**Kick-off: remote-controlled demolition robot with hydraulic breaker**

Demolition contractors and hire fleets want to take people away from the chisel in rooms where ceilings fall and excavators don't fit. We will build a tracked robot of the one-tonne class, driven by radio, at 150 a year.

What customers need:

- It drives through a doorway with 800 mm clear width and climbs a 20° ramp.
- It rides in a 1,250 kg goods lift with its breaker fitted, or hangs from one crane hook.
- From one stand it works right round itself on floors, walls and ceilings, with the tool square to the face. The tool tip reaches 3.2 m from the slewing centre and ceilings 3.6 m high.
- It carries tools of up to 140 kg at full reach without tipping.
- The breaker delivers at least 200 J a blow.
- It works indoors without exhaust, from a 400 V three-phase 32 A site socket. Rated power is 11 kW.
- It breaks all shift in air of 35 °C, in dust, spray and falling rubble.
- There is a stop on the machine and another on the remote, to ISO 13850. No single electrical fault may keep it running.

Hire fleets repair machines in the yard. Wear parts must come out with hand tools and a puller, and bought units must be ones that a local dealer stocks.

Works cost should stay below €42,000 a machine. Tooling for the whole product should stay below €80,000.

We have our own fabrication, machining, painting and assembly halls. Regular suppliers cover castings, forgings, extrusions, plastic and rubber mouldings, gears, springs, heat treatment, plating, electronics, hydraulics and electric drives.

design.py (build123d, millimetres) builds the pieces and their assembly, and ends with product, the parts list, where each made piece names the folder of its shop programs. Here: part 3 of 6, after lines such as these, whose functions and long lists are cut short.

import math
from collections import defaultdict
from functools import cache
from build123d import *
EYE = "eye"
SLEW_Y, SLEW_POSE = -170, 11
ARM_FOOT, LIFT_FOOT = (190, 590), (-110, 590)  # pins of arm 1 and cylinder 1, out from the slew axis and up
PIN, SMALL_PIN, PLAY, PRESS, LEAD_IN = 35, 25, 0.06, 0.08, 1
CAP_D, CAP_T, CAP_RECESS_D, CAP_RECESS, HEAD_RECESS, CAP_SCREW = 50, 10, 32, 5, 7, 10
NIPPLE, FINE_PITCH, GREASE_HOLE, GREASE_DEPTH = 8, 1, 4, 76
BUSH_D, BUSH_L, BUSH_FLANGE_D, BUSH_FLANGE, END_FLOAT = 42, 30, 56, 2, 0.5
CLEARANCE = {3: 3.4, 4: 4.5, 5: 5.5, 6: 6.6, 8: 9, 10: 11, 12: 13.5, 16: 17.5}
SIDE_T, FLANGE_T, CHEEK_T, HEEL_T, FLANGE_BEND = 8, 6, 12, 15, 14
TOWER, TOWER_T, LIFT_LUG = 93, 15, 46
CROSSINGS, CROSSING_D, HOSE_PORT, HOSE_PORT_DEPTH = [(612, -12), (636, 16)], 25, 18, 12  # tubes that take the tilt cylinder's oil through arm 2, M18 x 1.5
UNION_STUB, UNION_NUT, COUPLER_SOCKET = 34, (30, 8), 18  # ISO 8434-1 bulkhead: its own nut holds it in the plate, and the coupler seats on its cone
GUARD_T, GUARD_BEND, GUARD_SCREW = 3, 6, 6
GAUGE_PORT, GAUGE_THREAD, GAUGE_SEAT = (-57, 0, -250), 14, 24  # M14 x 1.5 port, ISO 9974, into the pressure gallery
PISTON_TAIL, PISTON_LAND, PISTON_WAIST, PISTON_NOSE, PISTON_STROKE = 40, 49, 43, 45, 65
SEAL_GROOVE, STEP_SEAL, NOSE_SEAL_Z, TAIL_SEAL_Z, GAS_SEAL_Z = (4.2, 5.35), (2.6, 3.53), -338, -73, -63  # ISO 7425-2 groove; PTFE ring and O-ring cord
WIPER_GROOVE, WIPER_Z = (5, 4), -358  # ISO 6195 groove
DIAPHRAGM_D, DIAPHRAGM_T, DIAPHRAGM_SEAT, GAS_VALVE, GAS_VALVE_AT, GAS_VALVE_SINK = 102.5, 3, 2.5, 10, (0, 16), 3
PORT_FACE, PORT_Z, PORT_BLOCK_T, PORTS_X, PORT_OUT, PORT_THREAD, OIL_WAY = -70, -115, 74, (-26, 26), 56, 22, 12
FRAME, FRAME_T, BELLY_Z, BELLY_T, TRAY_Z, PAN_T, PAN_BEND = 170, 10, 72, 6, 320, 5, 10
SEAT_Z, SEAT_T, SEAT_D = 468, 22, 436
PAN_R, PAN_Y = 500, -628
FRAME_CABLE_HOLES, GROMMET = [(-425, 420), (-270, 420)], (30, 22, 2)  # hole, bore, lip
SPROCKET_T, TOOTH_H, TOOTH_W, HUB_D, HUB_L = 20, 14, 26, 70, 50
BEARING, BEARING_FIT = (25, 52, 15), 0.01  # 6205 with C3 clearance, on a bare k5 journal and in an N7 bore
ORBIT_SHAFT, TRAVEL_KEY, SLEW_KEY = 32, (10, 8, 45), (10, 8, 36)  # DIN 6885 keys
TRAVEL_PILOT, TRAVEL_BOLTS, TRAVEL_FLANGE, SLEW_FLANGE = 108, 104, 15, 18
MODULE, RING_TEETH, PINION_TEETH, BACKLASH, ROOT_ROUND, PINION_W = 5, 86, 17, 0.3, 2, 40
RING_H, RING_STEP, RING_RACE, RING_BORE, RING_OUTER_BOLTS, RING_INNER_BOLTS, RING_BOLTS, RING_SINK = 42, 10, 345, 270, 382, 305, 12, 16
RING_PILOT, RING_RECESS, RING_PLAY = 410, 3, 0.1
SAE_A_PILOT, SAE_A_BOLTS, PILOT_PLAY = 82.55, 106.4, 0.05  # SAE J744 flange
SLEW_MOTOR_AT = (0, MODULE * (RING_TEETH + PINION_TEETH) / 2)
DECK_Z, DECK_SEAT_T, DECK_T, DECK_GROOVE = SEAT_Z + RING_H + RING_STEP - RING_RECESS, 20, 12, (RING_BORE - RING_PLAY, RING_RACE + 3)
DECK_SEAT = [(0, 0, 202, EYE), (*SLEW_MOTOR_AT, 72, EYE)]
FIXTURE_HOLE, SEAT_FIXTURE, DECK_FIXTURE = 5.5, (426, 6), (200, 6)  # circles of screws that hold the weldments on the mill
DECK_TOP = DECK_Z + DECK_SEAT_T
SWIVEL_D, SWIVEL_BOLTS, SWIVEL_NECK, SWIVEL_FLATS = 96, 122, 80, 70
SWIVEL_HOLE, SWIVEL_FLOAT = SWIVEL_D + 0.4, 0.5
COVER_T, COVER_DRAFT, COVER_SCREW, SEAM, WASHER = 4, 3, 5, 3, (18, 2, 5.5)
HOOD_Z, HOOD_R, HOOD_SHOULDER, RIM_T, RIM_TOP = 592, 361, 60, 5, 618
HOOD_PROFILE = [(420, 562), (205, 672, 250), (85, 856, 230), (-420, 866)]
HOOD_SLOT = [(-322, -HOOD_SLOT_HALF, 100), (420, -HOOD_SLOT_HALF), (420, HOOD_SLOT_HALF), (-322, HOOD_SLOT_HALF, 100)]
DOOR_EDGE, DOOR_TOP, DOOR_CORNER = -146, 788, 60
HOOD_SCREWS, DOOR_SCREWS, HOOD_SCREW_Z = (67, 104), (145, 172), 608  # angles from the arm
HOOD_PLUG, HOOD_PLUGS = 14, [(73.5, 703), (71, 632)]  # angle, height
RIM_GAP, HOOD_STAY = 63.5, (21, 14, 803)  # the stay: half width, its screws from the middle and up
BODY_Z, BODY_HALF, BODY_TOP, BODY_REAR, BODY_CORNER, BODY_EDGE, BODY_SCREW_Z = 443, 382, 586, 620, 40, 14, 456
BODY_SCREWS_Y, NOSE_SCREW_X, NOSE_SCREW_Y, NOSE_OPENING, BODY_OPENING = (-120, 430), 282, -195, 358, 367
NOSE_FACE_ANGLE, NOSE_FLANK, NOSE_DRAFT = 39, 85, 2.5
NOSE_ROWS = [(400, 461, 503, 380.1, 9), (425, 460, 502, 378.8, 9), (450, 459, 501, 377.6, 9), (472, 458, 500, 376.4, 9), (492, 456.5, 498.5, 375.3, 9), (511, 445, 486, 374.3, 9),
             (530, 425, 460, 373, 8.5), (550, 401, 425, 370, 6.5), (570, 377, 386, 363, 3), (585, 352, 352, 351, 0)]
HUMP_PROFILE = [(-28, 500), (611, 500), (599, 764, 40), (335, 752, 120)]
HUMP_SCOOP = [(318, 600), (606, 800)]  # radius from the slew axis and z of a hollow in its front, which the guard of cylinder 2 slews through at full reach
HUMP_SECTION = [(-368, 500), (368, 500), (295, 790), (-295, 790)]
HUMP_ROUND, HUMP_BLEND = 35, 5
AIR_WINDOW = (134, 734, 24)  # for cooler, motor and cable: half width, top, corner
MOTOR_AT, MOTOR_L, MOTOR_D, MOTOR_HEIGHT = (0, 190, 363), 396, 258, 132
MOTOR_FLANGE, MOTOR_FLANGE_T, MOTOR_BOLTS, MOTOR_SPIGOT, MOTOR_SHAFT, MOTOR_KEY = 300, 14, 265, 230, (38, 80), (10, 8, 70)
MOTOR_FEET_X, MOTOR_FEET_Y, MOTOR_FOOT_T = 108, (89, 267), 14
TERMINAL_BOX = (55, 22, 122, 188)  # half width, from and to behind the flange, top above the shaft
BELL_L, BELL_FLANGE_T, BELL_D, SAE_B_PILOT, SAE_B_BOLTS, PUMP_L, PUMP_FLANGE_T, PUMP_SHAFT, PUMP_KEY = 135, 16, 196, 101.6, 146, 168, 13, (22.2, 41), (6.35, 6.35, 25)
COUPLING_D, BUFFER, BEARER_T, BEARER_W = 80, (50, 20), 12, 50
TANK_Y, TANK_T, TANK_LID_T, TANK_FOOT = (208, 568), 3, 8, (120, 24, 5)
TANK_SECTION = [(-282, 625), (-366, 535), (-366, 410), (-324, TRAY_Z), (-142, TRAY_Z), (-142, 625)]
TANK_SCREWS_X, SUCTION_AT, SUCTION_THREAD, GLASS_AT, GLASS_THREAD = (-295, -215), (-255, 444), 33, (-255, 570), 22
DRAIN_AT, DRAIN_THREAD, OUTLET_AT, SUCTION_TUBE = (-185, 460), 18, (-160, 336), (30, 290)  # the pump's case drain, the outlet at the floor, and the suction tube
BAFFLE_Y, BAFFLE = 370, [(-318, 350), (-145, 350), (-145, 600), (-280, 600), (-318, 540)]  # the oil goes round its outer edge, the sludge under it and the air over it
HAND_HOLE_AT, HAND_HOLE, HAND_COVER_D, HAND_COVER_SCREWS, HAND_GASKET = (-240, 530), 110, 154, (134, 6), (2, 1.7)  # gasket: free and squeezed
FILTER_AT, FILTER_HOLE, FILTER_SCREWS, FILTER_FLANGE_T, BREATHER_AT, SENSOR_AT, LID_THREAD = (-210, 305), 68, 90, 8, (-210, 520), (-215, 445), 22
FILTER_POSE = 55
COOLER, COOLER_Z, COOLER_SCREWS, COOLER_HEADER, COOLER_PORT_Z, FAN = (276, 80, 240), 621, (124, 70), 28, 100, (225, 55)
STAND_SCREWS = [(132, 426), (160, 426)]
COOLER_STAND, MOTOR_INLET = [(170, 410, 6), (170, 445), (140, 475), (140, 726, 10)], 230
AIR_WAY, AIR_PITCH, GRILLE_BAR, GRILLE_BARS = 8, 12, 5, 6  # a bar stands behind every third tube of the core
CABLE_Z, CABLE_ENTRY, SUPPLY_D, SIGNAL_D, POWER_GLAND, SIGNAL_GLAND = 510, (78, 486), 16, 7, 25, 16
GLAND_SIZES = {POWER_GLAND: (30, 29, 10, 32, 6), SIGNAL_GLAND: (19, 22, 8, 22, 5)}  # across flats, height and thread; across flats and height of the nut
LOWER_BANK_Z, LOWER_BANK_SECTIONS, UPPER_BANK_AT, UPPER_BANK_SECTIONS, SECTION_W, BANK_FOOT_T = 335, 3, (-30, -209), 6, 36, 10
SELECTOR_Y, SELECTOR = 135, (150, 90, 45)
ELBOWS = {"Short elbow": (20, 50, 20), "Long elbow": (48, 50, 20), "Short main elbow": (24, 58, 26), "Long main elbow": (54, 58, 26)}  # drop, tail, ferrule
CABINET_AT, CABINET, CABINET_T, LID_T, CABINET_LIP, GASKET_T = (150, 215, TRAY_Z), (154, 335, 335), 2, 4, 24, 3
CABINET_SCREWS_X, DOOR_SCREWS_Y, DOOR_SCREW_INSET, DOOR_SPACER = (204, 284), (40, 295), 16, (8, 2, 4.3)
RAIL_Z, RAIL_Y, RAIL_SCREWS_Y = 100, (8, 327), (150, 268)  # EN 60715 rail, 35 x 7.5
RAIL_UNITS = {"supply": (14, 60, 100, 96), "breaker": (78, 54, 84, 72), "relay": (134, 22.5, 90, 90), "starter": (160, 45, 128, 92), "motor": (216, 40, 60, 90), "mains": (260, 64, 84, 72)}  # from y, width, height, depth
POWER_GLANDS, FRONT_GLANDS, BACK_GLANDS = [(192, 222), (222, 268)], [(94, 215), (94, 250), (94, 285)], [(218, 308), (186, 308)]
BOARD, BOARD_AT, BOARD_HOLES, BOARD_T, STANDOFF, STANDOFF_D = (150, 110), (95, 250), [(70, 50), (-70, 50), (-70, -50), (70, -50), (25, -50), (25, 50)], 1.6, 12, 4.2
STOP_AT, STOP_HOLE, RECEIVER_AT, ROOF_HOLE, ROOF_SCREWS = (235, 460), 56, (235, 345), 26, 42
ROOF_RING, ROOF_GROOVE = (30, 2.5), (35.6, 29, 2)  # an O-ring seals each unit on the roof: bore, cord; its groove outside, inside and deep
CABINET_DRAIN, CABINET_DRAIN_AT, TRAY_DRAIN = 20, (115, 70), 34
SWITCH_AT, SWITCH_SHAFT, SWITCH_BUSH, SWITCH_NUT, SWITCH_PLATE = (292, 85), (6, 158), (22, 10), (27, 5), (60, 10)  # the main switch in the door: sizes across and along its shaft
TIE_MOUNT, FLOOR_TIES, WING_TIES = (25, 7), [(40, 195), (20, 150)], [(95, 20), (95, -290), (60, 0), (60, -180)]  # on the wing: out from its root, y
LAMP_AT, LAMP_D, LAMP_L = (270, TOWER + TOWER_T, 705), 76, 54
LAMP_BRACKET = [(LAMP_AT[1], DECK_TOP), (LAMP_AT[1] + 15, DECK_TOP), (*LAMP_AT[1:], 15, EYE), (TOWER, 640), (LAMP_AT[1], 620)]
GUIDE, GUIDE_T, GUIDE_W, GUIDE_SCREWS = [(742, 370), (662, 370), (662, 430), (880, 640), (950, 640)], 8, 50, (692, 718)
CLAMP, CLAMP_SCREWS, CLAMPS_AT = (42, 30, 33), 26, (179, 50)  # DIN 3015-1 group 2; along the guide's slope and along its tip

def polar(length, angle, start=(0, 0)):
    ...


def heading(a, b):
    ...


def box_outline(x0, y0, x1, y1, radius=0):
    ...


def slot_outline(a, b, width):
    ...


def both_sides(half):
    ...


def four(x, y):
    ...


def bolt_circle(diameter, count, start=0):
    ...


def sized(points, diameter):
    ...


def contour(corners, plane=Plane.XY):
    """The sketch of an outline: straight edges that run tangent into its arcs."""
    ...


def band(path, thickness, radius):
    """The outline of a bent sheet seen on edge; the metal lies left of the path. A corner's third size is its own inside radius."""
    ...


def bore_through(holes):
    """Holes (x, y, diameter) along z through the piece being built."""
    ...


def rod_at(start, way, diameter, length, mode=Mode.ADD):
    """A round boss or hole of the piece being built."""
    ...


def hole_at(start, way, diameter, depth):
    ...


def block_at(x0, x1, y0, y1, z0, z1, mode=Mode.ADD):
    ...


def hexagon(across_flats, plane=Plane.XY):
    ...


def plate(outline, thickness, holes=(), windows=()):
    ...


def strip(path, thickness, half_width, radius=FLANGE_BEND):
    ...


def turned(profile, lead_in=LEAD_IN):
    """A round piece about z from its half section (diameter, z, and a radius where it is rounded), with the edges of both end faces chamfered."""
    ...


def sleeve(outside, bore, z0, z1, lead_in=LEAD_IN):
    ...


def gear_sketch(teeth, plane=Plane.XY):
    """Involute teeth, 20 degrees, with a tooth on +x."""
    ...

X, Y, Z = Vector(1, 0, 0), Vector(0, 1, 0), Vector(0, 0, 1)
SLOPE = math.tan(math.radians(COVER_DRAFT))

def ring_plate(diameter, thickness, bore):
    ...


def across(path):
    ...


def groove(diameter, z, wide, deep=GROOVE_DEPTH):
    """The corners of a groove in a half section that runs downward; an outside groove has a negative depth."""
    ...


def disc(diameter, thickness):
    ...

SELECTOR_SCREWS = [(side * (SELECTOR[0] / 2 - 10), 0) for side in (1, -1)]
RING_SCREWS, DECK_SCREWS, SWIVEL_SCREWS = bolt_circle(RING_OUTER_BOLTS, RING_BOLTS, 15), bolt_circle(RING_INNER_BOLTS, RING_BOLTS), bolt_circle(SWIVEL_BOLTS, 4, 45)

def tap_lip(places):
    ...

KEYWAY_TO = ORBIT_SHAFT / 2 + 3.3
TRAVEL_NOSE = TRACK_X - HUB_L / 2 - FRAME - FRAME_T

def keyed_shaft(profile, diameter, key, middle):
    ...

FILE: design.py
def make_travel_shaft():
    tip, shaft = TRAVEL_NOSE + HUB_L - END_FLOAT, ORBIT_SHAFT - 0.02
    return keyed_shaft([(0, 0), (42, 0), (42, TRAVEL_NOSE), (shaft, TRAVEL_NOSE), (shaft, tip), (CAP_SCREW, tip), (CAP_SCREW, tip - 20), (0, tip - 20)], ORBIT_SHAFT, TRAVEL_KEY, TRAVEL_NOSE + HUB_L / 2)


# ---------------------------------------------------------------- Slew drive and turret frame

def make_slew_outer_ring():
    with BuildPart() as ring:
        extrude(gear_sketch(RING_TEETH, Plane.XY.offset(RING_STEP).rotated((0, 0, SLEW_POSE + 90))), RING_H - RING_STEP, dir=Z)
        rod_at((0, 0, 0), Z, RING_PILOT, RING_STEP)
        hole_at((0, 0, 0), Z, RING_RACE + 0.1, RING_H)
        with Locations((0, 0, (RING_H + RING_STEP) / 2)):
            Torus(RING_RACE / 2, 8.05, mode=Mode.SUBTRACT)
        with Locations([(x, y, RING_H) for x, y in RING_SCREWS]):
            CounterBoreHole(CLEARANCE[12] / 2, 9.5, RING_SINK)
    return ring.part


def make_slew_inner_ring():
    with BuildPart() as ring:
        add(sleeve(RING_RACE, RING_BORE, RING_STEP, RING_H + RING_STEP))
        with Locations((0, 0, (RING_H + RING_STEP) / 2)):
            Torus(RING_RACE / 2, 8)  # the row of balls
        for x, y in DECK_SCREWS:
            hole_at((x, y, RING_H + RING_STEP), -Z, 12, 24)
    return ring.part


PINION_TOP = DECK_TOP - (SEAT_Z + RING_STEP + PINION_W - 3)  # below the motor's flange


def make_slew_pinion():
    with BuildPart() as pinion:
        extrude(gear_sketch(PINION_TEETH), PINION_W, dir=Z)
        bore_through([(0, 0, ORBIT_SHAFT)])
        block_at(0, KEYWAY_TO, -SLEW_KEY[0] / 2, SLEW_KEY[0] / 2, 0, PINION_W, Mode.SUBTRACT)
    return pinion.part


def make_slew_motor():
    """Orbital motor with an SAE A flange, crossover reliefs and a spring brake; its shaft points along z."""
    with BuildPart() as motor:
        extrude(contour([(-SAE_A_BOLTS / 2, 0, 15, EYE), (0, -44, 30), (SAE_A_BOLTS / 2, 0, 15, EYE), (0, 44, 30)]), SLEW_FLANGE, dir=-Z)
        add(turned([(0, -205), (80, -205), (80, -150), (86, -150), (86, -70), (80, -60), (80, 0), (SAE_A_PILOT, 0), (SAE_A_PILOT, 8), (0, 8)]))
        block_at(-32, 32, 40, 78, -140, -80)
        hole_at((0, 0, -50), Z, 42.1, 60)
        for side in (1, -1):
            hole_at((side * SAE_A_BOLTS / 2, 0, 0), -Z, CLEARANCE[12], SLEW_FLANGE)
    return motor.part


def make_slew_shaft():
    tip, shaft = PINION_TOP + PINION_W - END_FLOAT, ORBIT_SHAFT - 0.02
    return keyed_shaft([(0, -50), (42, -50), (42, PINION_TOP), (shaft, PINION_TOP), (shaft, tip), (CAP_SCREW, tip), (CAP_SCREW, tip - 20), (0, tip - 20)], ORBIT_SHAFT, SLEW_KEY, PINION_TOP + PINION_W / 2)


SWIVEL_LOW, SWIVEL_FLANGE, SWIVEL_TOP = -120, 10, 129  # the lift cylinder leans over its head at full stroke


def make_swivel_body():
    with BuildPart() as body:
        add(turned([(0, SWIVEL_LOW), (SWIVEL_D, SWIVEL_LOW), (SWIVEL_D, 0), (142, 0), (142, SWIVEL_FLANGE), (60.1, SWIVEL_FLANGE), (60.1, SWIVEL_LOW + 30.1), (70.1, SWIVEL_LOW + 30.1), (70.1, SWIVEL_LOW + 22), (0, SWIVEL_LOW + 22)]))
        bore_through(sized(SWIVEL_SCREWS, CLEARANCE[8]))
    return body.part


def make_swivel_spool():
    galleries = [point for z in (-80, -52, -24) for point in ((60, z), (50, z), (50, z + 14), (60, z + 14))]
    with BuildPart() as spool:
        add(turned([(0, SWIVEL_LOW + 22), (70, SWIVEL_LOW + 22), (70, SWIVEL_LOW + 30), (60, SWIVEL_LOW + 30), *galleries,
                    (60, SWIVEL_FLANGE + 0.1), (SWIVEL_NECK, SWIVEL_FLANGE + 0.1), (SWIVEL_NECK, SWIVEL_TOP - 5), (SWIVEL_NECK - 18, SWIVEL_TOP), (0, SWIVEL_TOP)]))
        for side in (1, -1):
            block_at(-SWIVEL_NECK, SWIVEL_NECK, *sorted((side * SWIVEL_FLATS / 2, side * SWIVEL_NECK)), 40, SWIVEL_TOP, Mode.SUBTRACT)
    return spool.part


def bank_screws(sections):
    return four(sections * SECTION_W / 2 + 42, 30)


RIM_R = HOOD_R - COVER_T - (RIM_TOP - HOOD_Z) * SLOPE - 0.1


def make_deck():
    bank = [(UPPER_BANK_AT[0] + x, UPPER_BANK_AT[1] + y, 8) for x, y in bank_screws(UPPER_BANK_SECTIONS)]
    with BuildPart() as deck:
        rod_at((0, 0, 0), Z, 2 * (RIM_R - RIM_T) - 0.4, DECK_T)
        extrude(contour([(x, y, radius + 0.15, EYE) for x, y, radius, _ in DECK_SEAT]), DECK_T, dir=Z, mode=Mode.SUBTRACT)
        bore_through(bank)
    return deck.part


def deck_seat_blank(motor_hole):
    with BuildPart() as seat:
        with BuildSketch():
            Circle(SWIVEL_NECK / 2 + 2 * SWIVEL_FLOAT)
            Rectangle(2 * SWIVEL_NECK, SWIVEL_FLATS + 2 * SWIVEL_FLOAT, mode=Mode.INTERSECT)  # the swivel's torque stop, loose so that it passes no side load
        stop = extrude(amount=DECK_SEAT_T, mode=Mode.PRIVATE)
        extrude(contour(DECK_SEAT), DECK_SEAT_T, dir=Z)
        add(stop, mode=Mode.SUBTRACT)
        bore_through([*sized(DECK_SCREWS, CLEARANCE[12]), *sized(bolt_circle(*DECK_FIXTURE), FIXTURE_HOLE), (*SLEW_MOTOR_AT, motor_hole)])
    return seat.part


SLEW_MOTOR_SCREWS = [polar(SAE_A_BOLTS / 2, angle, SLEW_MOTOR_AT) for angle in (0, 180)]


def make_deck_seat():
    """The groove for the inner ring and the motor's pilot are cut in one set-up after welding; they set the pinion's centre distance."""
    (spigot, outside), pilot = DECK_GROOVE, SAE_A_PILOT + PILOT_PLAY
    with BuildPart() as seat:
        add(deck_seat_blank(pilot))
        add(turned([(spigot - 2 * LEAD_IN, 0), (outside, 0), (outside, RING_RECESS), (spigot, RING_RECESS), (spigot, LEAD_IN)], 0), mode=Mode.SUBTRACT)
        with Locations((*SLEW_MOTOR_AT, DECK_SEAT_T)):
            add(turned([(0, -LEAD_IN), (pilot, -LEAD_IN), (pilot + 2 * LEAD_IN, 0), (0, 0)], 0), mode=Mode.SUBTRACT)
        bore_through(sized(SLEW_MOTOR_SCREWS, 12))
    return seat.part


RIM_SCREWS = [side * angle for side in (1, -1) for angle in HOOD_SCREWS + DOOR_SCREWS]


def make_turret_rim():
    with BuildPart() as rim:
        revolve(contour(box_outline(RIM_R - RIM_T, DECK_TOP - DECK_T, RIM_R, RIM_TOP), Plane.XZ.rotated((0, 0, RIM_GAP))), Axis.Z, 360 - 2 * RIM_GAP)
        tap_lip([hood_screw(angle) for angle in RIM_SCREWS])
    return rim.part


def make_hood_stay():
    half, spread, screw_z = HOOD_STAY
    return plate(both_sides([(half, 0), (half, screw_z - RIM_TOP + 8, 6)]), RIM_T, both_sides([(spread, screw_z - RIM_TOP, COVER_SCREW)]))


def make_tower_plate():
    x, z = ARM_FOOT
    return plate([(x - 170, DECK_TOP), (x + 115, DECK_TOP), (x + 115, DECK_TOP + 20), (x, z, 52, EYE), (x - 170, DECK_TOP + 20)], TOWER_T, [(x, z, PIN)])


def make_lift_lug():
    x, z = LIFT_FOOT
    return plate([(x - 130, DECK_TOP), (x + 62, DECK_TOP), (x + 62, DECK_TOP + 15), (x, z, 42, EYE), (x - 130, DECK_TOP + 15)], TOWER_T, [(x, z, PIN)])


def make_lamp_bracket():
    return plate(LAMP_BRACKET, FLANGE_T, [(*LAMP_AT[1:], CLEARANCE[8])])


# ---------------------------------------------------------------- Covers

def shifted(path, distance):
    """A path moved to its left, with its radii to suit."""
    ways = [heading(a, b) for a, b in zip(path, path[1:])]
    moved = []
    for corner, way_in, way_out in zip(path, ways[:1] + ways, ways + ways[-1:]):
        turn = (way_out - way_in + 180) % 360 - 180
        moved.append((*polar(distance / math.cos(math.radians(turn / 2)), way_in + turn / 2 + 90, corner), *(r - distance * math.copysign(1, turn) for r in corner[2:])))
    return moved


def shrunk(outline, distance):
    return shifted([outline[-1], *outline, outline[0]], distance)[1:-1]


@cache
def hood_body(wall):
    """The turret's drum with its sloping front and round shoulder; with a wall, the room inside it."""
    radius = lambda z: HOOD_R - wall - (z - HOOD_Z) * SLOPE
    low, high = HOOD_Z - 200, HOOD_Z + 300
    profile = shifted(HOOD_PROFILE, wall)
    with BuildPart() as drum:
        revolve(contour([(0, low), (radius(low), low), (radius(high), high), (0, high)], Plane.XZ), Axis.Z)
        extrude(contour([*profile, (profile[-1][0], low), (profile[0][0], low)], Plane.XZ), 2 * HOOD_R, both=True, mode=Mode.INTERSECT)
        side = drum.faces().filter_by(GeomType.CONE)[0]
        fillet([edge for edge in side.edges() if edge.bounding_box().min.Z > low + 1], HOOD_SHOULDER - wall)
    return drum.part


def door_outline(seam):
    corners = [(-HOOD_R - 20, HOOD_Z - 20), (DOOR_EDGE, HOOD_Z - 20), (DOOR_EDGE, DOOR_TOP, DOOR_CORNER), (-HOOD_R - 20, DOOR_TOP)]
    return contour(shrunk(corners, -seam), Plane.XZ)


def hood_screw(angle, z=HOOD_SCREW_Z):
    """Where a screw's head bears on the drum."""
    return Plane((*polar(HOOD_R - (z - HOOD_Z) * SLOPE, angle), z), z_dir=(*polar(1, angle), SLOPE))


def hood_plugs(side):
    return [hood_screw(side * angle, z) for angle, z in HOOD_PLUGS]


STAY = Plane((-RIM_R + 0.8, 0, RIM_TOP + 0.22), x_dir=-Y, z_dir=(-1, 0, SLOPE))


def hood_screws(side, door):
    places = [hood_screw(side * angle) for angle in (DOOR_SCREWS if door else HOOD_SCREWS)]
    return places if door else [*places, Plane(STAY.location * Pos(-side * HOOD_STAY[1], HOOD_STAY[2] - RIM_TOP, COVER_T + 0.8))]


def pierce_cover(places, diameter=CLEARANCE[COVER_SCREW]):
    for place in places:
        hole_at(place.origin + place.z_dir, -place.z_dir, diameter, COVER_T + 2)


def hood_half(side, door):
    with BuildPart() as half:
        add(hood_body(0))
        add(hood_body(COVER_T), mode=Mode.SUBTRACT)
        block_at(-2 * HOOD_R, 2 * HOOD_R, *sorted((side * SEAM, side * 2 * HOOD_R)), HOOD_Z, 2 * HOOD_Z, Mode.INTERSECT)
        if door:
            extrude(door_outline(0), 2 * HOOD_R, both=True, mode=Mode.INTERSECT)
        else:
            extrude(door_outline(SEAM), 2 * HOOD_R, both=True, mode=Mode.SUBTRACT)
            extrude(contour(HOOD_SLOT), 2 * HOOD_Z, dir=Z, mode=Mode.SUBTRACT)
            pierce_cover(hood_plugs(side), HOOD_PLUG)
        pierce_cover(hood_screws(side, door))
    return half.part


def make_right_hood():
    return hood_half(-1, door=False)


def make_left_hood():
    return hood_half(1, door=False)


def make_right_door():
    return hood_half(-1, door=True)


def make_left_door():
    return hood_half(1, door=True)


def nose_section(z, reach, face, half, taper):
    """A level of the nose: a shallow face, two corner arcs, and flanks that widen to the body."""
    knee = Vector(half, SLEW_Y - NOSE_FLANK * taper / NOSE_ROWS[0][-1])
    face_centre, turn = Vector(0, SLEW_Y - reach + face), math.sin(math.radians(NOSE_FACE_ANGLE + taper))
    corner = ((knee - face_centre).dot(Vector(polar(1, -taper))) - face * turn) / (1 - turn)
    corner_centre = face_centre + polar(face - corner, NOSE_FACE_ANGLE - 90)
    flank, end = corner_centre + polar(corner, -taper), Vector(half, SLEW_Y + 60)
    points = [face_centre + polar(face, NOSE_FACE_ANGLE * k / 8 - 90) for k in range(1, 8)]
    points += [corner_centre + polar(corner, (NOSE_FACE_ANGLE - 90) * (1 - k / 8) - taper * k / 8) for k in range(8)]
    points += [flank + (knee - flank) * k / 3 for k in range(3) if taper > 3] + [knee + (end - knee) * k / 4 for k in range(1, 5)]
    points = [Vector(x, y, z) for x, y in [*[(-p.X, p.Y) for p in reversed(points)], (0, SLEW_Y - reach), *[(p.X, p.Y) for p in points]]]
    curve = Edge.make_spline(points)
    even = Edge.make_spline([curve.position_at(k / 48) for k in range(49)], parameters=list(range(49)))
    return Face(Wire([even, Edge.make_line(points[-1], points[0])]))


@cache
def nose_room():
    eased = [[low + (high - low) * part for low, high in zip(a, b)] for a, b in zip(NOSE_ROWS, NOSE_ROWS[1:]) for part in (0.25, 0.75)]
    sections = [nose_section(*row) for row in (NOSE_ROWS[0], *eased, NOSE_ROWS[-1])]
    with BuildPart() as room:
        loft(sections)
    return room.part


def flank_screw(side, y):
    return Plane((side * (BODY_HALF - (BODY_SCREW_Z - BODY_Z) * SLOPE), y, BODY_SCREW_Z), z_dir=(side, 0, SLOPE))


def pan_screw(side):
    angle = side * math.degrees(math.asin(NOSE_SCREW_X / PAN_R)) - 90
    return Plane((*polar(PAN_R + COVER_T + 0.75, angle, (0, PAN_Y + PAN_R)), BODY_SCREW_Z), z_dir=(*polar(1, angle), math.tan(math.radians(NOSE_DRAFT))))


def nose_screws():
    return [place for side in (1, -1) for place in (pan_screw(side), flank_screw(side, NOSE_SCREW_Y).offset(0.15))]


def make_nose():
    skin = Solid.thicken(nose_room().faces().filter_by(GeomType.BSPLINE).sort_by(SortBy.AREA)[-1], COVER_T)
    with BuildPart() as nose:
        add(skin)
        block_at(-2 * BODY_HALF, 2 * BODY_HALF, 2 * PAN_Y, SLEW_Y - SEAM / 2, BODY_Z, HOOD_Z, Mode.INTERSECT)
        hole_at((0, SLEW_Y, BODY_Z), Z, 2 * NOSE_OPENING, BODY_TOP)
        pierce_cover(nose_screws())
    return nose.part


@cache
def bonnet_body(wall):
    """The low waist that carries on from the nose, and the hump over tank, cooler and cabinet"""
    low = BODY_Z - 30
    grow = (BODY_Z - low) * SLOPE - wall
    with BuildPart() as hump:
        extrude(contour(shrunk(HUMP_PROFILE, wall), Plane.YZ), 2 * BODY_HALF, both=True)
        extrude(contour(shrunk(HUMP_SECTION, wall), Plane.XZ), 2 * BODY_REAR, both=True, mode=Mode.INTERSECT)
        flanks = hump.faces().sort_by(Axis.X)
        fillet(flanks[0].edges() + flanks[-1].edges() - hump.faces().sort_by(Axis.Z)[0].edges(), HUMP_ROUND - wall)
    with BuildPart() as body:
        plan = box_outline(-BODY_HALF - grow, SLEW_Y - 2 * BODY_CORNER - grow, BODY_HALF + grow, BODY_REAR + grow, BODY_CORNER + grow)
        extrude(contour(plan, Plane.XY.offset(low)), BODY_TOP - wall - low, taper=COVER_DRAFT)
        fillet(body.faces().sort_by(Axis.Z)[-1].edges(), BODY_EDGE - wall)
        add(hump.part)
        fillet(body.edges(Select.NEW), HUMP_BLEND + wall)
        scoop = shifted([(0, HUMP_SCOOP[0][1]), *HUMP_SCOOP], -wall)
        with Locations((0, SLEW_Y)):
            add(turned(across([*scoop, (0, scoop[-1][1])]), 0), rotation=(0, 0, -90), mode=Mode.SUBTRACT)
    return body.part


def bonnet_screws():
    return [flank_screw(side, y) for side in (1, -1) for y in BODY_SCREWS_Y]


def air_window(margin=0):
    half, top, corner = AIR_WINDOW
    return contour(shrunk(box_outline(-half, BODY_Z - 2 * corner, half, top, corner), margin), Plane.XZ.offset(-BODY_REAR - 10))


def make_bonnet():
    with BuildPart() as bonnet:
        add(bonnet_body(0))
        add(bonnet_body(COVER_T), mode=Mode.SUBTRACT)
        block_at(-2 * BODY_HALF, 2 * BODY_HALF, SLEW_Y + SEAM / 2, 2 * BODY_REAR, BODY_Z, 2 * BODY_TOP, Mode.INTERSECT)
        hole_at((0, SLEW_Y, BODY_Z), Z, 2 * BODY_OPENING, BODY_TOP)
        extrude(air_window(), 60, dir=-Y, mode=Mode.SUBTRACT)
        hole_at((*STOP_AT, BODY_TOP), Z, STOP_HOLE, BODY_TOP)
        pierce_cover(bonnet_screws())
    return bonnet.part


# ---------------------------------------------------------------- Power pack. z runs along the shaft from the motor's flange, y up

def make_motor():
    half, box_from, box_to, box_top = TERMINAL_BOX
    with BuildPart() as motor:
        with BuildSketch(Plane.XY.offset(-45)):
            with PolarLocations(MOTOR_D / 2 - 12, 24, 7.5):
                Rectangle(23, 4)
        extrude(amount=-245)
        add(turned([(0, -MOTOR_L), (MOTOR_D - 40, -MOTOR_L), (MOTOR_D, 25 - MOTOR_L), (MOTOR_D, -290), (MOTOR_D - 40, -290), (MOTOR_D - 40, -MOTOR_FLANGE_T), (MOTOR_FLANGE, -MOTOR_FLANGE_T), (MOTOR_FLANGE, 0),
                    (MOTOR_SPIGOT, 0), (MOTOR_SPIGOT, 4), (40.1, 4), (40.1, -60), (136, -60), (136, -260), (40.1, -260), (40.1, -300), (0, -300)]))
        block_at(-half, half, 100, box_top, -box_to, -box_from)
        rod_at((0, CABLE_Z - MOTOR_AT[2], -box_to), -Z, 30, 22)
        for side in (1, -1):
            block_at(*sorted((side * 60, side * 132)), -MOTOR_HEIGHT, MOTOR_FOOT_T - MOTOR_HEIGHT, -MOTOR_FEET_Y[1] - 20, 20 - MOTOR_FEET_Y[0])
            block_at(*sorted((side * 60, side * 76)), -MOTOR_HEIGHT, -75, -MOTOR_FEET_Y[1] - 20, 20 - MOTOR_FEET_Y[0])
            for back in MOTOR_FEET_Y:
                hole_at((side * MOTOR_FEET_X, -MOTOR_HEIGHT, -back), Y, 12, MOTOR_FOOT_T)
        for x, y in bolt_circle(MOTOR_BOLTS, 4, 45):
            hole_at((x, y, 0), -Z, 14.5, MOTOR_FLANGE_T)
    return motor.part


def make_motor_rotor():
    shaft, tip = MOTOR_SHAFT
    return keyed_shaft([(0, -300), (40, -300), (40, -255), (135, -255), (135, -65), (40, -65), (40, 0), (shaft, 0), (shaft, tip), (0, tip)], shaft, MOTOR_KEY, tip / 2)


def make_bell_housing():
    with BuildPart() as bell:
        add(turned([(MOTOR_SPIGOT + PILOT_PLAY, 0), (MOTOR_FLANGE, 0), (MOTOR_FLANGE, BELL_FLANGE_T), (BELL_D + 10, BELL_FLANGE_T), (BELL_D - 14, BELL_L), (SAE_B_PILOT + PILOT_PLAY, BELL_L),
                    (SAE_B_PILOT + PILOT_PLAY, BELL_L - 20), (BELL_D - 26, BELL_L - 20), (BELL_D - 6, 5), (MOTOR_SPIGOT + PILOT_PLAY, 5)]))
        bore_through(sized(bolt_circle(MOTOR_BOLTS, 4, 45) + bolt_circle(SAE_B_BOLTS, 2), 12))
    return bell.part


def make_jaw_coupling():
    (motor, motor_tip), (pump, pump_l) = MOTOR_SHAFT, PUMP_SHAFT
    start, pump_tip, end = motor_tip - 44, BELL_L - pump_l, BELL_L - 10
    with BuildPart() as coupling:
        add(turned([(motor, start), (66, start), (66, motor_tip - 10), (COUPLING_D, motor_tip - 10), (COUPLING_D, pump_tip + 10), (66, pump_tip + 10), (66, end), (pump, end), (pump, pump_tip), (16, pump_tip), (16, motor_tip), (motor, motor_tip)]))
        block_at(0, motor / 2 + 3.3, -MOTOR_KEY[0] / 2, MOTOR_KEY[0] / 2, start, motor_tip, Mode.SUBTRACT)
        block_at(0, pump / 2 + 2.6, -PUMP_KEY[0] / 2, PUMP_KEY[0] / 2, pump_tip, end, Mode.SUBTRACT)
    return coupling.part


PUMP_PORT, SUCTION_STEM = 100, (70, 150, 80)  # the stem: from the flange, angle, length


def make_pump():
    with BuildPart() as pump:
        extrude(contour([(-SAE_B_BOLTS / 2, 0, 15, EYE), (0, -66, 50), (SAE_B_BOLTS / 2, 0, 15, EYE), (0, 66, 50)]), PUMP_FLANGE_T, dir=Z)
        rod_at((0, 0, -9), Z, SAE_B_PILOT, 60)
        extrude(contour(box_outline(-58, -62, 58, 62, 28), Plane.XY.offset(45)), PUMP_L - 45, dir=Z)
        block_at(-22, 22, -88, -60, 85, 160)  # load-sensing and pressure regulator
        rod_at((0, 0, SUCTION_STEM[0]), (*polar(1, SUCTION_STEM[1]), 0), 40, SUCTION_STEM[2])
        block_at(55, 100, -16, 16, PUMP_PORT - 16, PUMP_PORT + 16)
        hole_at((0, 0, -9), Z, 25.1, 109)
        for x, y in bolt_circle(SAE_B_BOLTS, 2):
            hole_at((x, y, 0), Z, CLEARANCE[12], PUMP_FLANGE_T)
    return pump.part


def make_pump_shaft():
    shaft, long = PUMP_SHAFT
    return keyed_shaft([(0, -long), (shaft, -long), (shaft, -9), (25, -9), (25, 100), (0, 100)], shaft, PUMP_KEY, 14 - long)


def make_rubber_buffer():
    diameter, high = BUFFER
    return turned([(0, -10), (10, -10), (10, 0), (diameter, 0), (diameter, high), (10, high), (10, high - 13), (0, high - 13)], 0)


# ---------------------------------------------------------------- Tank, cooler and valves

TANK_TOP, TANK_HALF = TANK_SECTION[0][1], (TANK_Y[1] - TANK_Y[0]) / 2


def make_tank_shell():
    return strip(TANK_SECTION[:5], TANK_T, TANK_HALF - TANK_LID_T, GUARD_BEND)


def make_tank_wall():
    return strip([(TANK_SECTION[4][0], TRAY_Z + TANK_T), TANK_SECTION[5]], TANK_T, TANK_HALF - TANK_LID_T)


TANK_END = [TANK_SECTION[0], *[(*corner, GUARD_BEND + TANK_T) for corner in TANK_SECTION[1:4]], *TANK_SECTION[4:]]


def make_tank_front():
    return plate(TANK_END, TANK_LID_T, [(*SUCTION_AT, SUCTION_THREAD), (*GLASS_AT, GLASS_THREAD), (*DRAIN_AT, DRAIN_THREAD)])


HAND_HOLES = [(HAND_HOLE_AT[0] + x, HAND_HOLE_AT[1] + z) for x, z in bolt_circle(*HAND_COVER_SCREWS)]


def make_tank_rear():
    return plate(TANK_END, TANK_LID_T, [(*OUTLET_AT, DRAIN_THREAD), (*HAND_HOLE_AT, HAND_HOLE), *sized(HAND_HOLES, 6)])


def make_tank_baffle():
    return plate(BAFFLE, TANK_T, [(*SUCTION_AT, SUCTION_TUBE[0] + 4)])


def hand_cover(thickness, *holes):
    with BuildPart() as piece:
        rod_at((0, 0, 0), Z, HAND_COVER_D, thickness)
        bore_through([*sized(bolt_circle(*HAND_COVER_SCREWS), CLEARANCE[6]), *holes])
    return piece.part


def make_tank_cover():
    return hand_cover(PAN_T)


def make_tank_gasket():
    return hand_cover(HAND_GASKET[0], (0, 0, HAND_HOLE))


FILTER_HOLES = [polar(FILTER_SCREWS / 2, FILTER_POSE + angle, FILTER_AT) for angle in (90, -90)]


def make_tank_lid():
    outline = box_outline(TANK_SECTION[0][0] - 1, TANK_Y[0], TANK_SECTION[5][0], TANK_Y[1])
    return plate(outline, TANK_LID_T, [(*FILTER_AT, FILTER_HOLE), *sized(FILTER_HOLES, 8), *sized([BREATHER_AT, SENSOR_AT], LID_THREAD)])


def make_mounting_foot():
    long, wide, thickness = TANK_FOOT
    spread = (TANK_SCREWS_X[1] - TANK_SCREWS_X[0]) / 2
    return plate(box_outline(-long / 2, 0, long / 2, wide), thickness, [(side * spread, 13, CLEARANCE[8]) for side in (1, -1)])


def screw_in_unit(profile, across_flats, high):
    """A round unit that screws into a wall at z = 0, with its hexagon."""
    with BuildPart() as unit:
        extrude(hexagon(across_flats), high, dir=Z)
        add(turned(profile, 0))
    return unit.part


def make_suction_fitting():
    tube, long = SUCTION_TUBE
    with BuildPart() as fitting:
        add(screw_in_unit([(0, -long), (tube, -long), (tube, -12), (SUCTION_THREAD, -12), (SUCTION_THREAD, 0), (40, 0), (40, 34), (0, 34)], 41, 10))
        bore_through([(0, 0, 24)])
    return fitting.part


def make_drain_fitting():
    return fitting([(-12, 0, DRAIN_THREAD, 0), (0, 8, 24, 1), (8, 30, 18, 0)])


def make_drain_valve():
    return screw_in_unit([(0, -TANK_LID_T), (DRAIN_THREAD, -TANK_LID_T), (DRAIN_THREAD, 24), (22, 24), (22, 38), (0, 38)], 22, 10)


def make_sight_glass():
    return screw_in_unit([(0, -9), (GLASS_THREAD, -9), (GLASS_THREAD, 8), (14, 11), (0, 11)], 27, 8)


def make_breather():
    return screw_in_unit([(0, -10), (LID_THREAD, -10), (LID_THREAD, 14), (56, 16), (56, 46), (48, 52), (0, 52)], 27, 8)


def make_oil_sensor():
    return screw_in_unit([(0, -150), (18, -150), (18, -120), (8, -120), (8, -10), (LID_THREAD, -10), (LID_THREAD, 16), (12, 16), (12, 24), (0, 24)], 27, 10)


def make_return_filter():
    with BuildPart() as unit:
        extrude(contour([(0, -FILTER_SCREWS / 2, 11, EYE), (44, 0, 30), (0, FILTER_SCREWS / 2, 11, EYE), (-44, 0, 30)]), FILTER_FLANGE_T, dir=Z)
        add(turned([(0, -190), (28, -190), (28, -150), (FILTER_HOLE - 2, -145), (FILTER_HOLE - 2, 0), (72, 0), (72, 52), (60, 62), (0, 62)]))
        rod_at((0, 0, 32), X, 32, 52)
        bore_through(sized(bolt_circle(FILTER_SCREWS, 2, 90), CLEARANCE[8]))
    return unit.part


def make_cooler_stand():
    """The cooler's grille, open over the whole core; it straddles the motor's air inlet."""
    half, edge = COOLER[0] / 2 - COOLER_HEADER, GRILLE_BAR / 2
    bars = [COOLER_Z - (COOLER[2] - AIR_PITCH) / 2] + [COOLER_Z + 3 * AIR_PITCH * (k - (GRILLE_BARS - 1) / 2) for k in range(GRILLE_BARS)]
    outline = both_sides([*COOLER_STAND, (half, COOLER_STAND[-1][1]), (half, bars[-1] + edge)])
    screws = [(x, COOLER_Z + z, CLEARANCE[6]) for x, z in four(*COOLER_SCREWS)] + sized(both_sides(STAND_SCREWS), 6)
    windows = [box_outline(-half, low + edge, half, high - edge, 3) for low, high in zip(bars, bars[1:])]
    return plate(outline, PAN_T, [*screws, (*CABLE_ENTRY, POWER_GLAND), (0, MOTOR_AT[2], MOTOR_INLET)], windows)


def make_cooler():
    """Plate-and-bar core with the fan that blows through it and out at the rear; z runs forward from the mounting face."""
    (wide, deep, high), (fan, shroud) = COOLER, FAN
    with BuildPart() as cooler:
        block_at(-wide / 2, wide / 2, -high / 2, high / 2, 0, deep)
        with GridLocations(0, AIR_PITCH, 1, high // AIR_PITCH - 1):
            Box(wide - 2 * COOLER_HEADER, AIR_WAY, 2 * deep, mode=Mode.SUBTRACT)
        add(sleeve(fan + 8, fan, deep, deep + shroud, 0))
        rod_at((0, 0, deep + 8), Z, 90, shroud)
        with Locations((0, 0, deep + shroud - 4)):
            with PolarLocations(0, 4, angular_range=180):
                Box(fan + 4, 5, 4)
        for side in (1, -1):
            rod_at((side * COOLER_SCREWS[0], COOLER_PORT_Z, deep), Z, 24, 20)
        for x, y in four(*COOLER_SCREWS):
            hole_at((x, y, 0), Z, 6, 14)
    return cooler.part


BANK_H = 92


def bank_ports(sections):
    """The two ports of each section, then those of the end plate and of the inlet."""
    return [[((k - (sections - 1) / 2) * SECTION_W, y, BANK_H + 14) for y in (18, -18)] for k in [*range(sections), sections - 0.05, -0.95]]


def make_valve_bank(sections):
    """Proportional sections between an inlet and an end plate, each with its bus actuator; z = 0 is its mounting face."""
    half = sections * SECTION_W / 2
    with BuildPart() as bank:
        block_at(-half - 52, half + 52, -42, 42, 0, BANK_FOOT_T)
        block_at(-half - 31, half + 31, -40, 40, 0, BANK_H - 2)
        with GridLocations(SECTION_W, 0, sections, 1):
            Box(SECTION_W - 1, 90, BANK_H, align=(Align.CENTER, Align.CENTER, Align.MIN))
            with Locations((0, -68, 48)):
                Box(SECTION_W - 4, 50, 72)
            with Locations(Plane((0, 55, 45), z_dir=Y)):
                Cylinder(13, 24)
        for pair in bank_ports(sections):
            for port in pair:
                rod_at(port, -Z, 26, 18)
                hole_at(port, -Z, HOSE_PORT, HOSE_PORT_DEPTH + 1)
        for x, y in bank_screws(sections):
            hole_at((x, y, 0), Z, CLEARANCE[8], BANK_FOOT_T)
    return bank.part

def make_leg_selector():
    long, wide, high = SELECTOR
    with BuildPart() as selector:
        block_at(-long / 2, long / 2, -wide / 2, wide / 2, 0, BANK_FOOT_T)
        block_at(20 - long / 2, long / 2 - 20, -wide / 2, wide / 2, 0, high)
        for x, y in four(20, 22):
            rod_at((x, y, high), Z, 34, 42)
        bore_through(sized(SELECTOR_SCREWS, CLEARANCE[6]))
    return selector.part


def fitting(rows):
    """Ferrules, nuts and sleeves in a row along z: (from, to, size, hexagonal)."""
    with BuildPart() as piece:
        for start, end, size, hexagonal in rows:
            if hexagonal:
                extrude(hexagon(size, Plane.XY.offset(start)), end - start, dir=Z)
            else:
                rod_at((0, 0, start), Z, size, end - start)
        bore_through([(0, 0, 10)])
    return piece.part


def bulkhead_rows(tail):
    return [(-tail, 38 - tail, 28, 0), (38 - tail, -34, 21, 0), (44 - tail, 62 - tail, 27, 1), (-34, -14, 27, 1), (-14, -10, 21, 0), (-10, 0, 32, 1), (0, UNION_STUB, PORT_THREAD, 0)]


def coupler_rows(long):
    return [(0, 22, 32, 1), (22, long - 100, 30, 0), (long - 100, long - 66, 39, 0), (long - 66, long - 44, 30, 1), (long - 44, long - 38, 21, 0), (long - 38, long, 28, 0)]


def make_bulkhead_union(tail):
    return fitting(bulkhead_rows(tail))


def make_coupler(long):
    with BuildPart() as coupler:
        add(fitting(coupler_rows(long)))
        hole_at((0, 0, 0), Z, PORT_THREAD, COUPLER_SOCKET)
    return coupler.part


HOSE_END_L, HOSE_END_BEND, HOSE_END_TAIL = 84, 25, 56
HOSE_END_KNEE = Pos(0, 0, HOSE_END_L) * Rot(0, HOSE_END_BEND, 0)


def make_hose_end():
    tail = HOSE_END_KNEE * fitting([(0, 20, 17, 0), (20, HOSE_END_TAIL, 26, 0)])
    with BuildPart() as end:
        add([fitting([(-12, 0, PORT_THREAD, 0), (0, 10, 27, 1), (10, 22, 20, 0), (22, 42, 27, 1), (42, HOSE_END_L, 17, 0)]), tail])
        with Locations(HOSE_END_KNEE):
            Sphere(9.5)
    return end.part


def make_elbow(name):
    """Its lock nut sets the way it points; the hose leaves along x."""
    drop, tail, ferrule = ELBOWS[name]
    with BuildPart() as elbow:
        add(screw_in_unit([(0, -HOSE_PORT_DEPTH), (HOSE_PORT, -HOSE_PORT_DEPTH), (HOSE_PORT, drop + 10, 4), (0, drop + 10)], 22, 8))
        rod_at((0, 0, drop), X, ferrule - 9, tail)
        rod_at((tail, 0, drop), -X, ferrule, tail - 18)
        hole_at((0, 0, drop + 5), -Z, ferrule - 13, drop + 5 + HOSE_PORT_DEPTH)
        hole_at((0, 0, drop), X, ferrule - 13.5, tail)
    return elbow.part


# ---------------------------------------------------------------- Cabinet and electrics

BOARD_POSTS = [(BOARD_AT[0] + y, BOARD_AT[1] + z) for y, z in BOARD_HOLES]
ROOF_UNITS = [(x - CABINET_AT[0], y - CABINET_AT[1]) for x, y in (STOP_AT, RECEIVER_AT)]
CABINET_DOOR_HOLES = [(y, z) for y in DOOR_SCREWS_Y for z in (DOOR_SCREW_INSET, CABINET[2] - DOOR_SCREW_INSET)]


def make_cabinet_wall():
    deep, long, high = CABINET
    with BuildPart() as wall:
        extrude(contour(band([(deep, long), (0, long), (0, 0), (deep, 0)], CABINET_T, CABINET_T)), high, dir=Z)
        for y, z, diameter in sized(POWER_GLANDS, POWER_GLAND + 0.4) + sized(BACK_GLANDS, SIGNAL_GLAND + 0.4) + sized(BOARD_POSTS, STANDOFF_D) + [(y, RAIL_Z, 4) for y in RAIL_SCREWS_Y]:
            hole_at((0, y, z), X, diameter, CABINET_T)
        for x, z in FRONT_GLANDS:
            hole_at((x, 0, z), Y, SIGNAL_GLAND + 0.4, CABINET_T)
    return wall.part


def cabinet_end(path, holes):
    """Floor or roof, with the lip that the door is screwed to."""
    deep, long, high = CABINET
    with BuildPart() as piece:
        extrude(contour(band(path, LID_T, LID_T), Plane.XZ), long, dir=Y)
        inside = box_outline(CABINET_T, CABINET_T, 2 * deep, long - CABINET_T, CABINET_T + 1)
        extrude(contour(inside), high, dir=Z, mode=Mode.INTERSECT)
        for y, z in CABINET_DOOR_HOLES:
            hole_at((deep, y, z), -X, 4, LID_T)
        bore_through(holes)
    return piece.part


def make_cabinet_floor():
    return cabinet_end([(0, 0), (CABINET[0], 0), (CABINET[0], CABINET_LIP)], [(*CABINET_DRAIN_AT, CABINET_DRAIN)])


def make_cabinet_roof():
    deep, _, high = CABINET
    screws = [(x, y + side * ROOF_SCREWS, 4) for x, y in ROOF_UNITS for side in (1, -1)]
    return cabinet_end([(deep, high - CABINET_LIP), (deep, high), (0, high)], sized(ROOF_UNITS, ROOF_HOLE) + screws)


def make_cabinet_door():
    return plate(box_outline(0, 0, *CABINET[1:], 4), CABINET_T, [*sized(CABINET_DOOR_HOLES, CLEARANCE[4]), (*SWITCH_AT, SWITCH_BUSH[0] + 0.5)])


def make_door_gasket():
    _, long, high = CABINET
    return plate(box_outline(0, 0, long, high, 4), GASKET_T, sized(CABINET_DOOR_HOLES, DOOR_SPACER[0]), [box_outline(10, CABINET_LIP, long - 10, high - CABINET_LIP, 4)])


RAIL_TOP = CABINET_T + 7.5


def make_rail():
    section = [(RAIL_TOP, 17.5), (RAIL_TOP, 12.5), (CABINET_T + 1, 12.5), (CABINET_T + 1, -12.5), (RAIL_TOP, -12.5), (RAIL_TOP, -17.5)]
    with BuildPart() as rail:
        extrude(contour(band(section[::-1], 1, 0.5), Plane.XZ.offset(-RAIL_Y[0])), RAIL_Y[1] - RAIL_Y[0], dir=Y)
        for y in RAIL_SCREWS_Y:
            hole_at((0, y, 0), X, CLEARANCE[4], RAIL_TOP)
    return rail.part


def make_rail_unit(kind):
    """A unit that clips behind the lips of the rail, with a terminal deck above and below its nose."""
    start, wide, high, deep = RAIL_UNITS[kind]
    half = [(RAIL_TOP, 17.6), (RAIL_TOP - 1.05, 17.6), (RAIL_TOP - 1.05, 16.8), (RAIL_TOP - 4, 17.6), (RAIL_TOP - 4, high / 2), (deep - 14, high / 2), (deep - 14, high / 2 - 18), (deep, high / 2 - 18)]
    with BuildPart() as unit:
        extrude(contour([*[(x, -z) for x, z in half], *reversed(half)], Plane.XZ.offset(-start)), wide, dir=Y)
        if kind == "mains":
            half = SWITCH_SHAFT[0] / 2
            with Locations((0, SWITCH_AT[0], SWITCH_AT[1] - RAIL_Z)):
                block_at(deep, SWITCH_SHAFT[1], -half, half, -half, half)
    return unit.part


def make_switch_plate():
    (wide, high), (bush, long) = SWITCH_PLATE, SWITCH_BUSH
    with BuildPart() as piece:
        extrude(contour(sized(four(wide / 2, wide / 2), 6)), high, dir=Z)
        rod_at((0, 0, 0), -Z, bush, long)
        bore_through([(0, 0, 14.1)])
    return piece.part


def make_switch_knob():
    """Takes the breaker's square shaft; its grip has a hole for a padlock. It stands at ON"""
    face, low, half = SWITCH_PLATE[1], -SWITCH_BUSH[1], SWITCH_SHAFT[0] / 2 + 0.1
    with BuildPart() as knob:
        add(turned([(0, low), (14, low), (14, face), (46, face), (46, face + 5), (0, face + 5)]))
        extrude(contour(sized(four(7, 26), 5), Plane.XY.offset(face + 1)), 22, dir=Z)
        hole_at((-7, 14, face + 14), X, 8.5, 14)
        block_at(-half, half, -half, half, low, 4, Mode.SUBTRACT)
    return knob.part


def make_controller_board():
    return plate(box_outline(-BOARD[0] / 2, -BOARD[1] / 2, BOARD[0] / 2, BOARD[1] / 2), BOARD_T, sized(BOARD_HOLES, 3.2))


def roof_unit(wide, high):
    with BuildPart() as unit:
        extrude(contour(box_outline(-wide / 2, -34, wide / 2, 34, 6)), high, dir=Z)
        extrude(contour(slot_outline((0, -ROOF_SCREWS), (0, ROOF_SCREWS), 16)), 4, dir=Z)
        rod_at((0, 0, 0), -Z, ROOF_HOLE - 2, 8)
        add(sleeve(*ROOF_GROOVE[:2], 0, ROOF_GROOVE[2], 0), mode=Mode.SUBTRACT)
        bore_through([(0, side * ROOF_SCREWS, CLEARANCE[4]) for side in (1, -1)])
    return unit.part


def make_stop_button():
    with BuildPart() as button:
        add(roof_unit(68, 72))
        add(turned([(0, 72), (29, 72), (29, 106), (40, 108), (40, 117), (30, 121), (0, 122)], 0))
    return button.part


def make_receiver():
    with BuildPart() as receiver:
        add(roof_unit(110, 36))
        rod_at((-38, 0, 36), Z, 10, 45)
    return receiver.part


def make_gland(thread, cable):
    flats, high, long = GLAND_SIZES[thread][:3]
    with BuildPart() as gland:
        add(screw_in_unit([(0, -long), (thread, -long), (thread, 8), (flats - 1, 8), (flats - 1, high - 5), (thread - 3, high), (0, high)], flats, 6))
        bore_through([(0, 0, cable)])
    return gland.part


def make_thin_nut(thread, flats, high):
    with BuildPart() as nut:
        extrude(hexagon(flats), high, dir=Z)
        bore_through([(0, 0, thread)])
    return nut.part


def make_earth_stud():
    return screw_in_unit([(0, 0), (5, 0), (5, 16), (0, 16)], 8, 5)


def make_rail_stud():
    return disc(4, 8)


def make_door_spacer():
    return ring_plate(*DOOR_SPACER)


def make_grommet():
    hole, bore, lip = GROMMET
    return turned([(bore, -lip), (hole + 2 * lip, -lip), *groove(hole + 2 * lip, FRAME_T / 2, FRAME_T, -lip)[::-1], (hole + 2 * lip, FRAME_T + lip), (bore, FRAME_T + lip)])


def make_tie_mount():
    wide, high = TIE_MOUNT
    with BuildPart() as mount:
        extrude(contour(sized(four(wide / 2, wide / 2), 2)), 2, dir=Z)
        block_at(-6, 6, -6, 6, 0, high)
        block_at(-6, 6, -3, 3, 2, high - 2, Mode.SUBTRACT)
    return mount.part


def make_standoff():
    return ring_plate(STANDOFF_D, CABINET_T + STANDOFF, 3)


def make_lamp():
    """The lens looks along z, away from the mounting boss."""
    return turned([(0, 12), (8, 12), (8, 0), (30, 0), (LAMP_D - 12, 14), (LAMP_D, 28), (LAMP_D, LAMP_L), (LAMP_D - 10, LAMP_L), (LAMP_D - 10, LAMP_L - 4), (0, LAMP_L - 4)], 0.5)


def clamp_seats():
    """On the guide's back, with y along the cable."""
    ways = [heading(*GUIDE[k: k + 2]) for k in (2, 3)]
    return [Plane(polar(along, way, start), x_dir=Z, z_dir=polar(1, way + 90)) for start, way, along in zip(GUIDE[2:], ways, CLAMPS_AT)]


def make_cable_guide():
    with BuildPart() as guide:
        add(strip(GUIDE[::-1], GUIDE_T, GUIDE_W / 2))
        for y in GUIDE_SCREWS:
            hole_at((y, GUIDE[0][1], 0), Y, CLEARANCE[8], GUIDE_T)
        for seat in clamp_seats():
            for point in bolt_circle(CLAMP_SCREWS, 2):
                hole_at(seat.from_local_coords(point), -seat.z_dir, 6, GUIDE_T)
    return guide.part


def make_cable_clamp():
    """Both halves, drawn shut on the cable."""
    wide, long, high = CLAMP
    with BuildPart() as clamp:
        extrude(contour(sized(four(wide / 2, long / 2), 4)), high, dir=Z)
        hole_at((0, -long / 2, high / 2), Y, SUPPLY_D, long)
        bore_through(sized(bolt_circle(CLAMP_SCREWS, 2), CLEARANCE[6]))
    return clamp.part


def make_mains_plug():
    """IEC 60309, 32 A, three poles and earth; the cable leaves at z = 0."""
    return turned([(0, 0), (30, 0), (36, 30), (50, 36), (62, 105), (72, 110), (72, 122), (57, 122), (57, 168), (50, 168), (50, 130), (0, 130)])


# ---------------------------------------------------------------- Standard parts

HEX_HEAD = {8: (13, 5.3), 10: (16, 6.4), 12: (18, 7.5), 16: (24, 10)}
SOCKET_HEAD = {3: (5.5, 2.5), 4: (7, 3), 6: (10, 5), 8: (13, 6), 10: (16, 8), 12: (18, 10)}
BUTTON_HEAD = {4: (7.6, 2.2, 2.5), 5: (9.5, 2.75, 3), 6: (10.5, 3.3, 4)}
NUTS = {4: (7, 3.2, 1.8), 8: (13, 6.8, 2.4), 10: (16, 8.4, 3), 16: (24, 14.8, 4.8)}  # across flats, height, collar of a lock nut


def make_screw(name):
    standard, size = name.split(" M")
    thread, long = map(int, size.split("x"))
    with BuildPart() as screw:
        rod_at((0, 0, 0), -Z, thread, long)
        if standard == "ISO4017":
            extrude(hexagon(HEX_HEAD[thread][0]), HEX_HEAD[thread][1], dir=Z)
        else:
            if standard == "ISO4762":
                (head, key), top = SOCKET_HEAD[thread], thread
                rod_at((0, 0, 0), Z, head, top)
            elif standard == "ISO7380":
                head, top, key = BUTTON_HEAD[thread]
                add(turned([(0, 0), (head, 0), (head, 0.15 * top), (0.85 * head, 0.55 * top), (1.2 * key, top), (0, top)], 0))
            else:
                top, key = 0, 4
                add(turned([(0, -0.62 * thread), (thread, -0.62 * thread), (2.24 * thread, 0), (0, 0)], 0))
            extrude(hexagon(key, Plane.XY.offset(top)), 0.55 * key, dir=-Z, mode=Mode.SUBTRACT)
    return screw.part


def make_nut(name):
    standard, size = name.split(" M")
    flats, high, collar = NUTS[int(size)]
    with BuildPart() as nut:
        extrude(hexagon(flats), high, dir=Z)
        if standard == "ISO10511":
            add(turned([(0, high), (0.94 * flats, high), (0.8 * flats, high + collar), (0, high + collar)], 0))
        bore_through([(0, 0, int(size))])
    return nut.part


def make_cover_washer():
    return ring_plate(*WASHER)


def make_grease_nipple():
    """DIN 71412 A, with the ball that closes it."""
    head = [(6, 3), (4.9, 4.4), (4.9, 5.8), (6.5, 6.8), (6.5, 7.9), (3.2, 10.5), (2, 10.5), (2, 9.5), (0, 9.5)]
    with BuildPart() as nipple:
        add(screw_in_unit([(0, -5.5), (NIPPLE - 1.2, -5.5), (NIPPLE, -4.9), (NIPPLE, 3), *head], 9, 3), rotation=(0, 0, 30))
        with Locations((0, 0, 9.6)):
            Sphere(0.9)
        hole_at((0, 0, 3), -Z, 2.5, 8.5)
    return nipple.part


def make_key(size):
    wide, high, long = size
    with BuildPart() as key:
        extrude(contour(slot_outline((0, (wide - long) / 2), (0, (long - wide) / 2), wide), Plane.YZ), high, dir=X)
    return key.part


def make_o_ring(bore, cord):
    with BuildPart() as ring:
        Torus((bore + cord) / 2, cord / 2)
    return ring.part


def make_step_seal(rod):
    """A PTFE ring, and the O-ring that presses it on, before the groove squeezes it."""
    half, back = SEAL_GROOVE[0] / 2 - 0.1, rod + 2 * STEP_SEAL[0]
    side = [(rod - PLAY, half), (back, half), (back, half / 2), (back + STEP_SEAL[1], 0.9 * half), (back + 2 * STEP_SEAL[1], half / 2)]
    return turned([*[(d, -z) for d, z in side], *reversed(side)], 0)


def make_wiper():
    (wide, deep), rod = WIPER_GROOVE, PISTON_NOSE - PLAY
    back, half = PISTON_NOSE + 2 * deep + 0.4, wide / 2 - 0.2
    return turned([(rod - 0.6, -half), (rod + 2, -half), (rod + 4, -0.6), (back - 2, -half), (back, -half), (back, half), (rod + 1, half), (rod + 1, 0), (rod - 0.6, 1 - half)], 0)


def make_gas_valve():
    with BuildPart() as valve:
        add(turned([(0, -10), (GAS_VALVE, -10), (GAS_VALVE, 0), (14, 0), (14, GAS_VALVE_SINK), (0, GAS_VALVE_SINK)], 0.5))
        extrude(hexagon(5, Plane.XY.offset(GAS_VALVE_SINK)), 5, dir=-Z, mode=Mode.SUBTRACT)
    return valve.part


def make_gauge_plug():
    with BuildPart() as plug:
        add(turned([(0, -14), (GAUGE_THREAD, -14), (GAUGE_THREAD, 0), (19, 0), (19, 4), (0, 4)], 0.5))
        extrude(hexagon(6, Plane.XY.offset(4)), 7, dir=-Z, mode=Mode.SUBTRACT)
    return plug.part


def make_hood_plug():
    barb = [(HOOD_PLUG - 2, -COVER_T - 3), (HOOD_PLUG + 1, -COVER_T - 0.7), (HOOD_PLUG - 0.2, -COVER_T - 0.2)]
    return turned([(0, -COVER_T - 3), *barb, (HOOD_PLUG - 0.2, 0), (HOOD_PLUG + 4, 0), (HOOD_PLUG + 3, 1.2), (0, 1.2)], 0)


def make_cabinet_drain():
    with BuildPart() as plug:
        add(screw_in_unit([(0, -LID_T), (CABINET_DRAIN, -LID_T), (CABINET_DRAIN, 10), (0, 10)], 24, 5))
        bore_through([(0, 0, 4)])
    return plug.part


def make_spring_pin(diameter, long):
    with BuildPart() as piece:
        add(sleeve(diameter, 0.6 * diameter, 0, long, 0.5))
        block_at(0, diameter, -0.5, 0.5, 0, long, Mode.SUBTRACT)
    return piece.part


def make_bearing_inner():
    return sleeve(33.6, BEARING[0], 0, BEARING[2], 0)


def make_bearing_outer():
    return sleeve(BEARING[1], 33.7, 0, BEARING[2], 0.3)
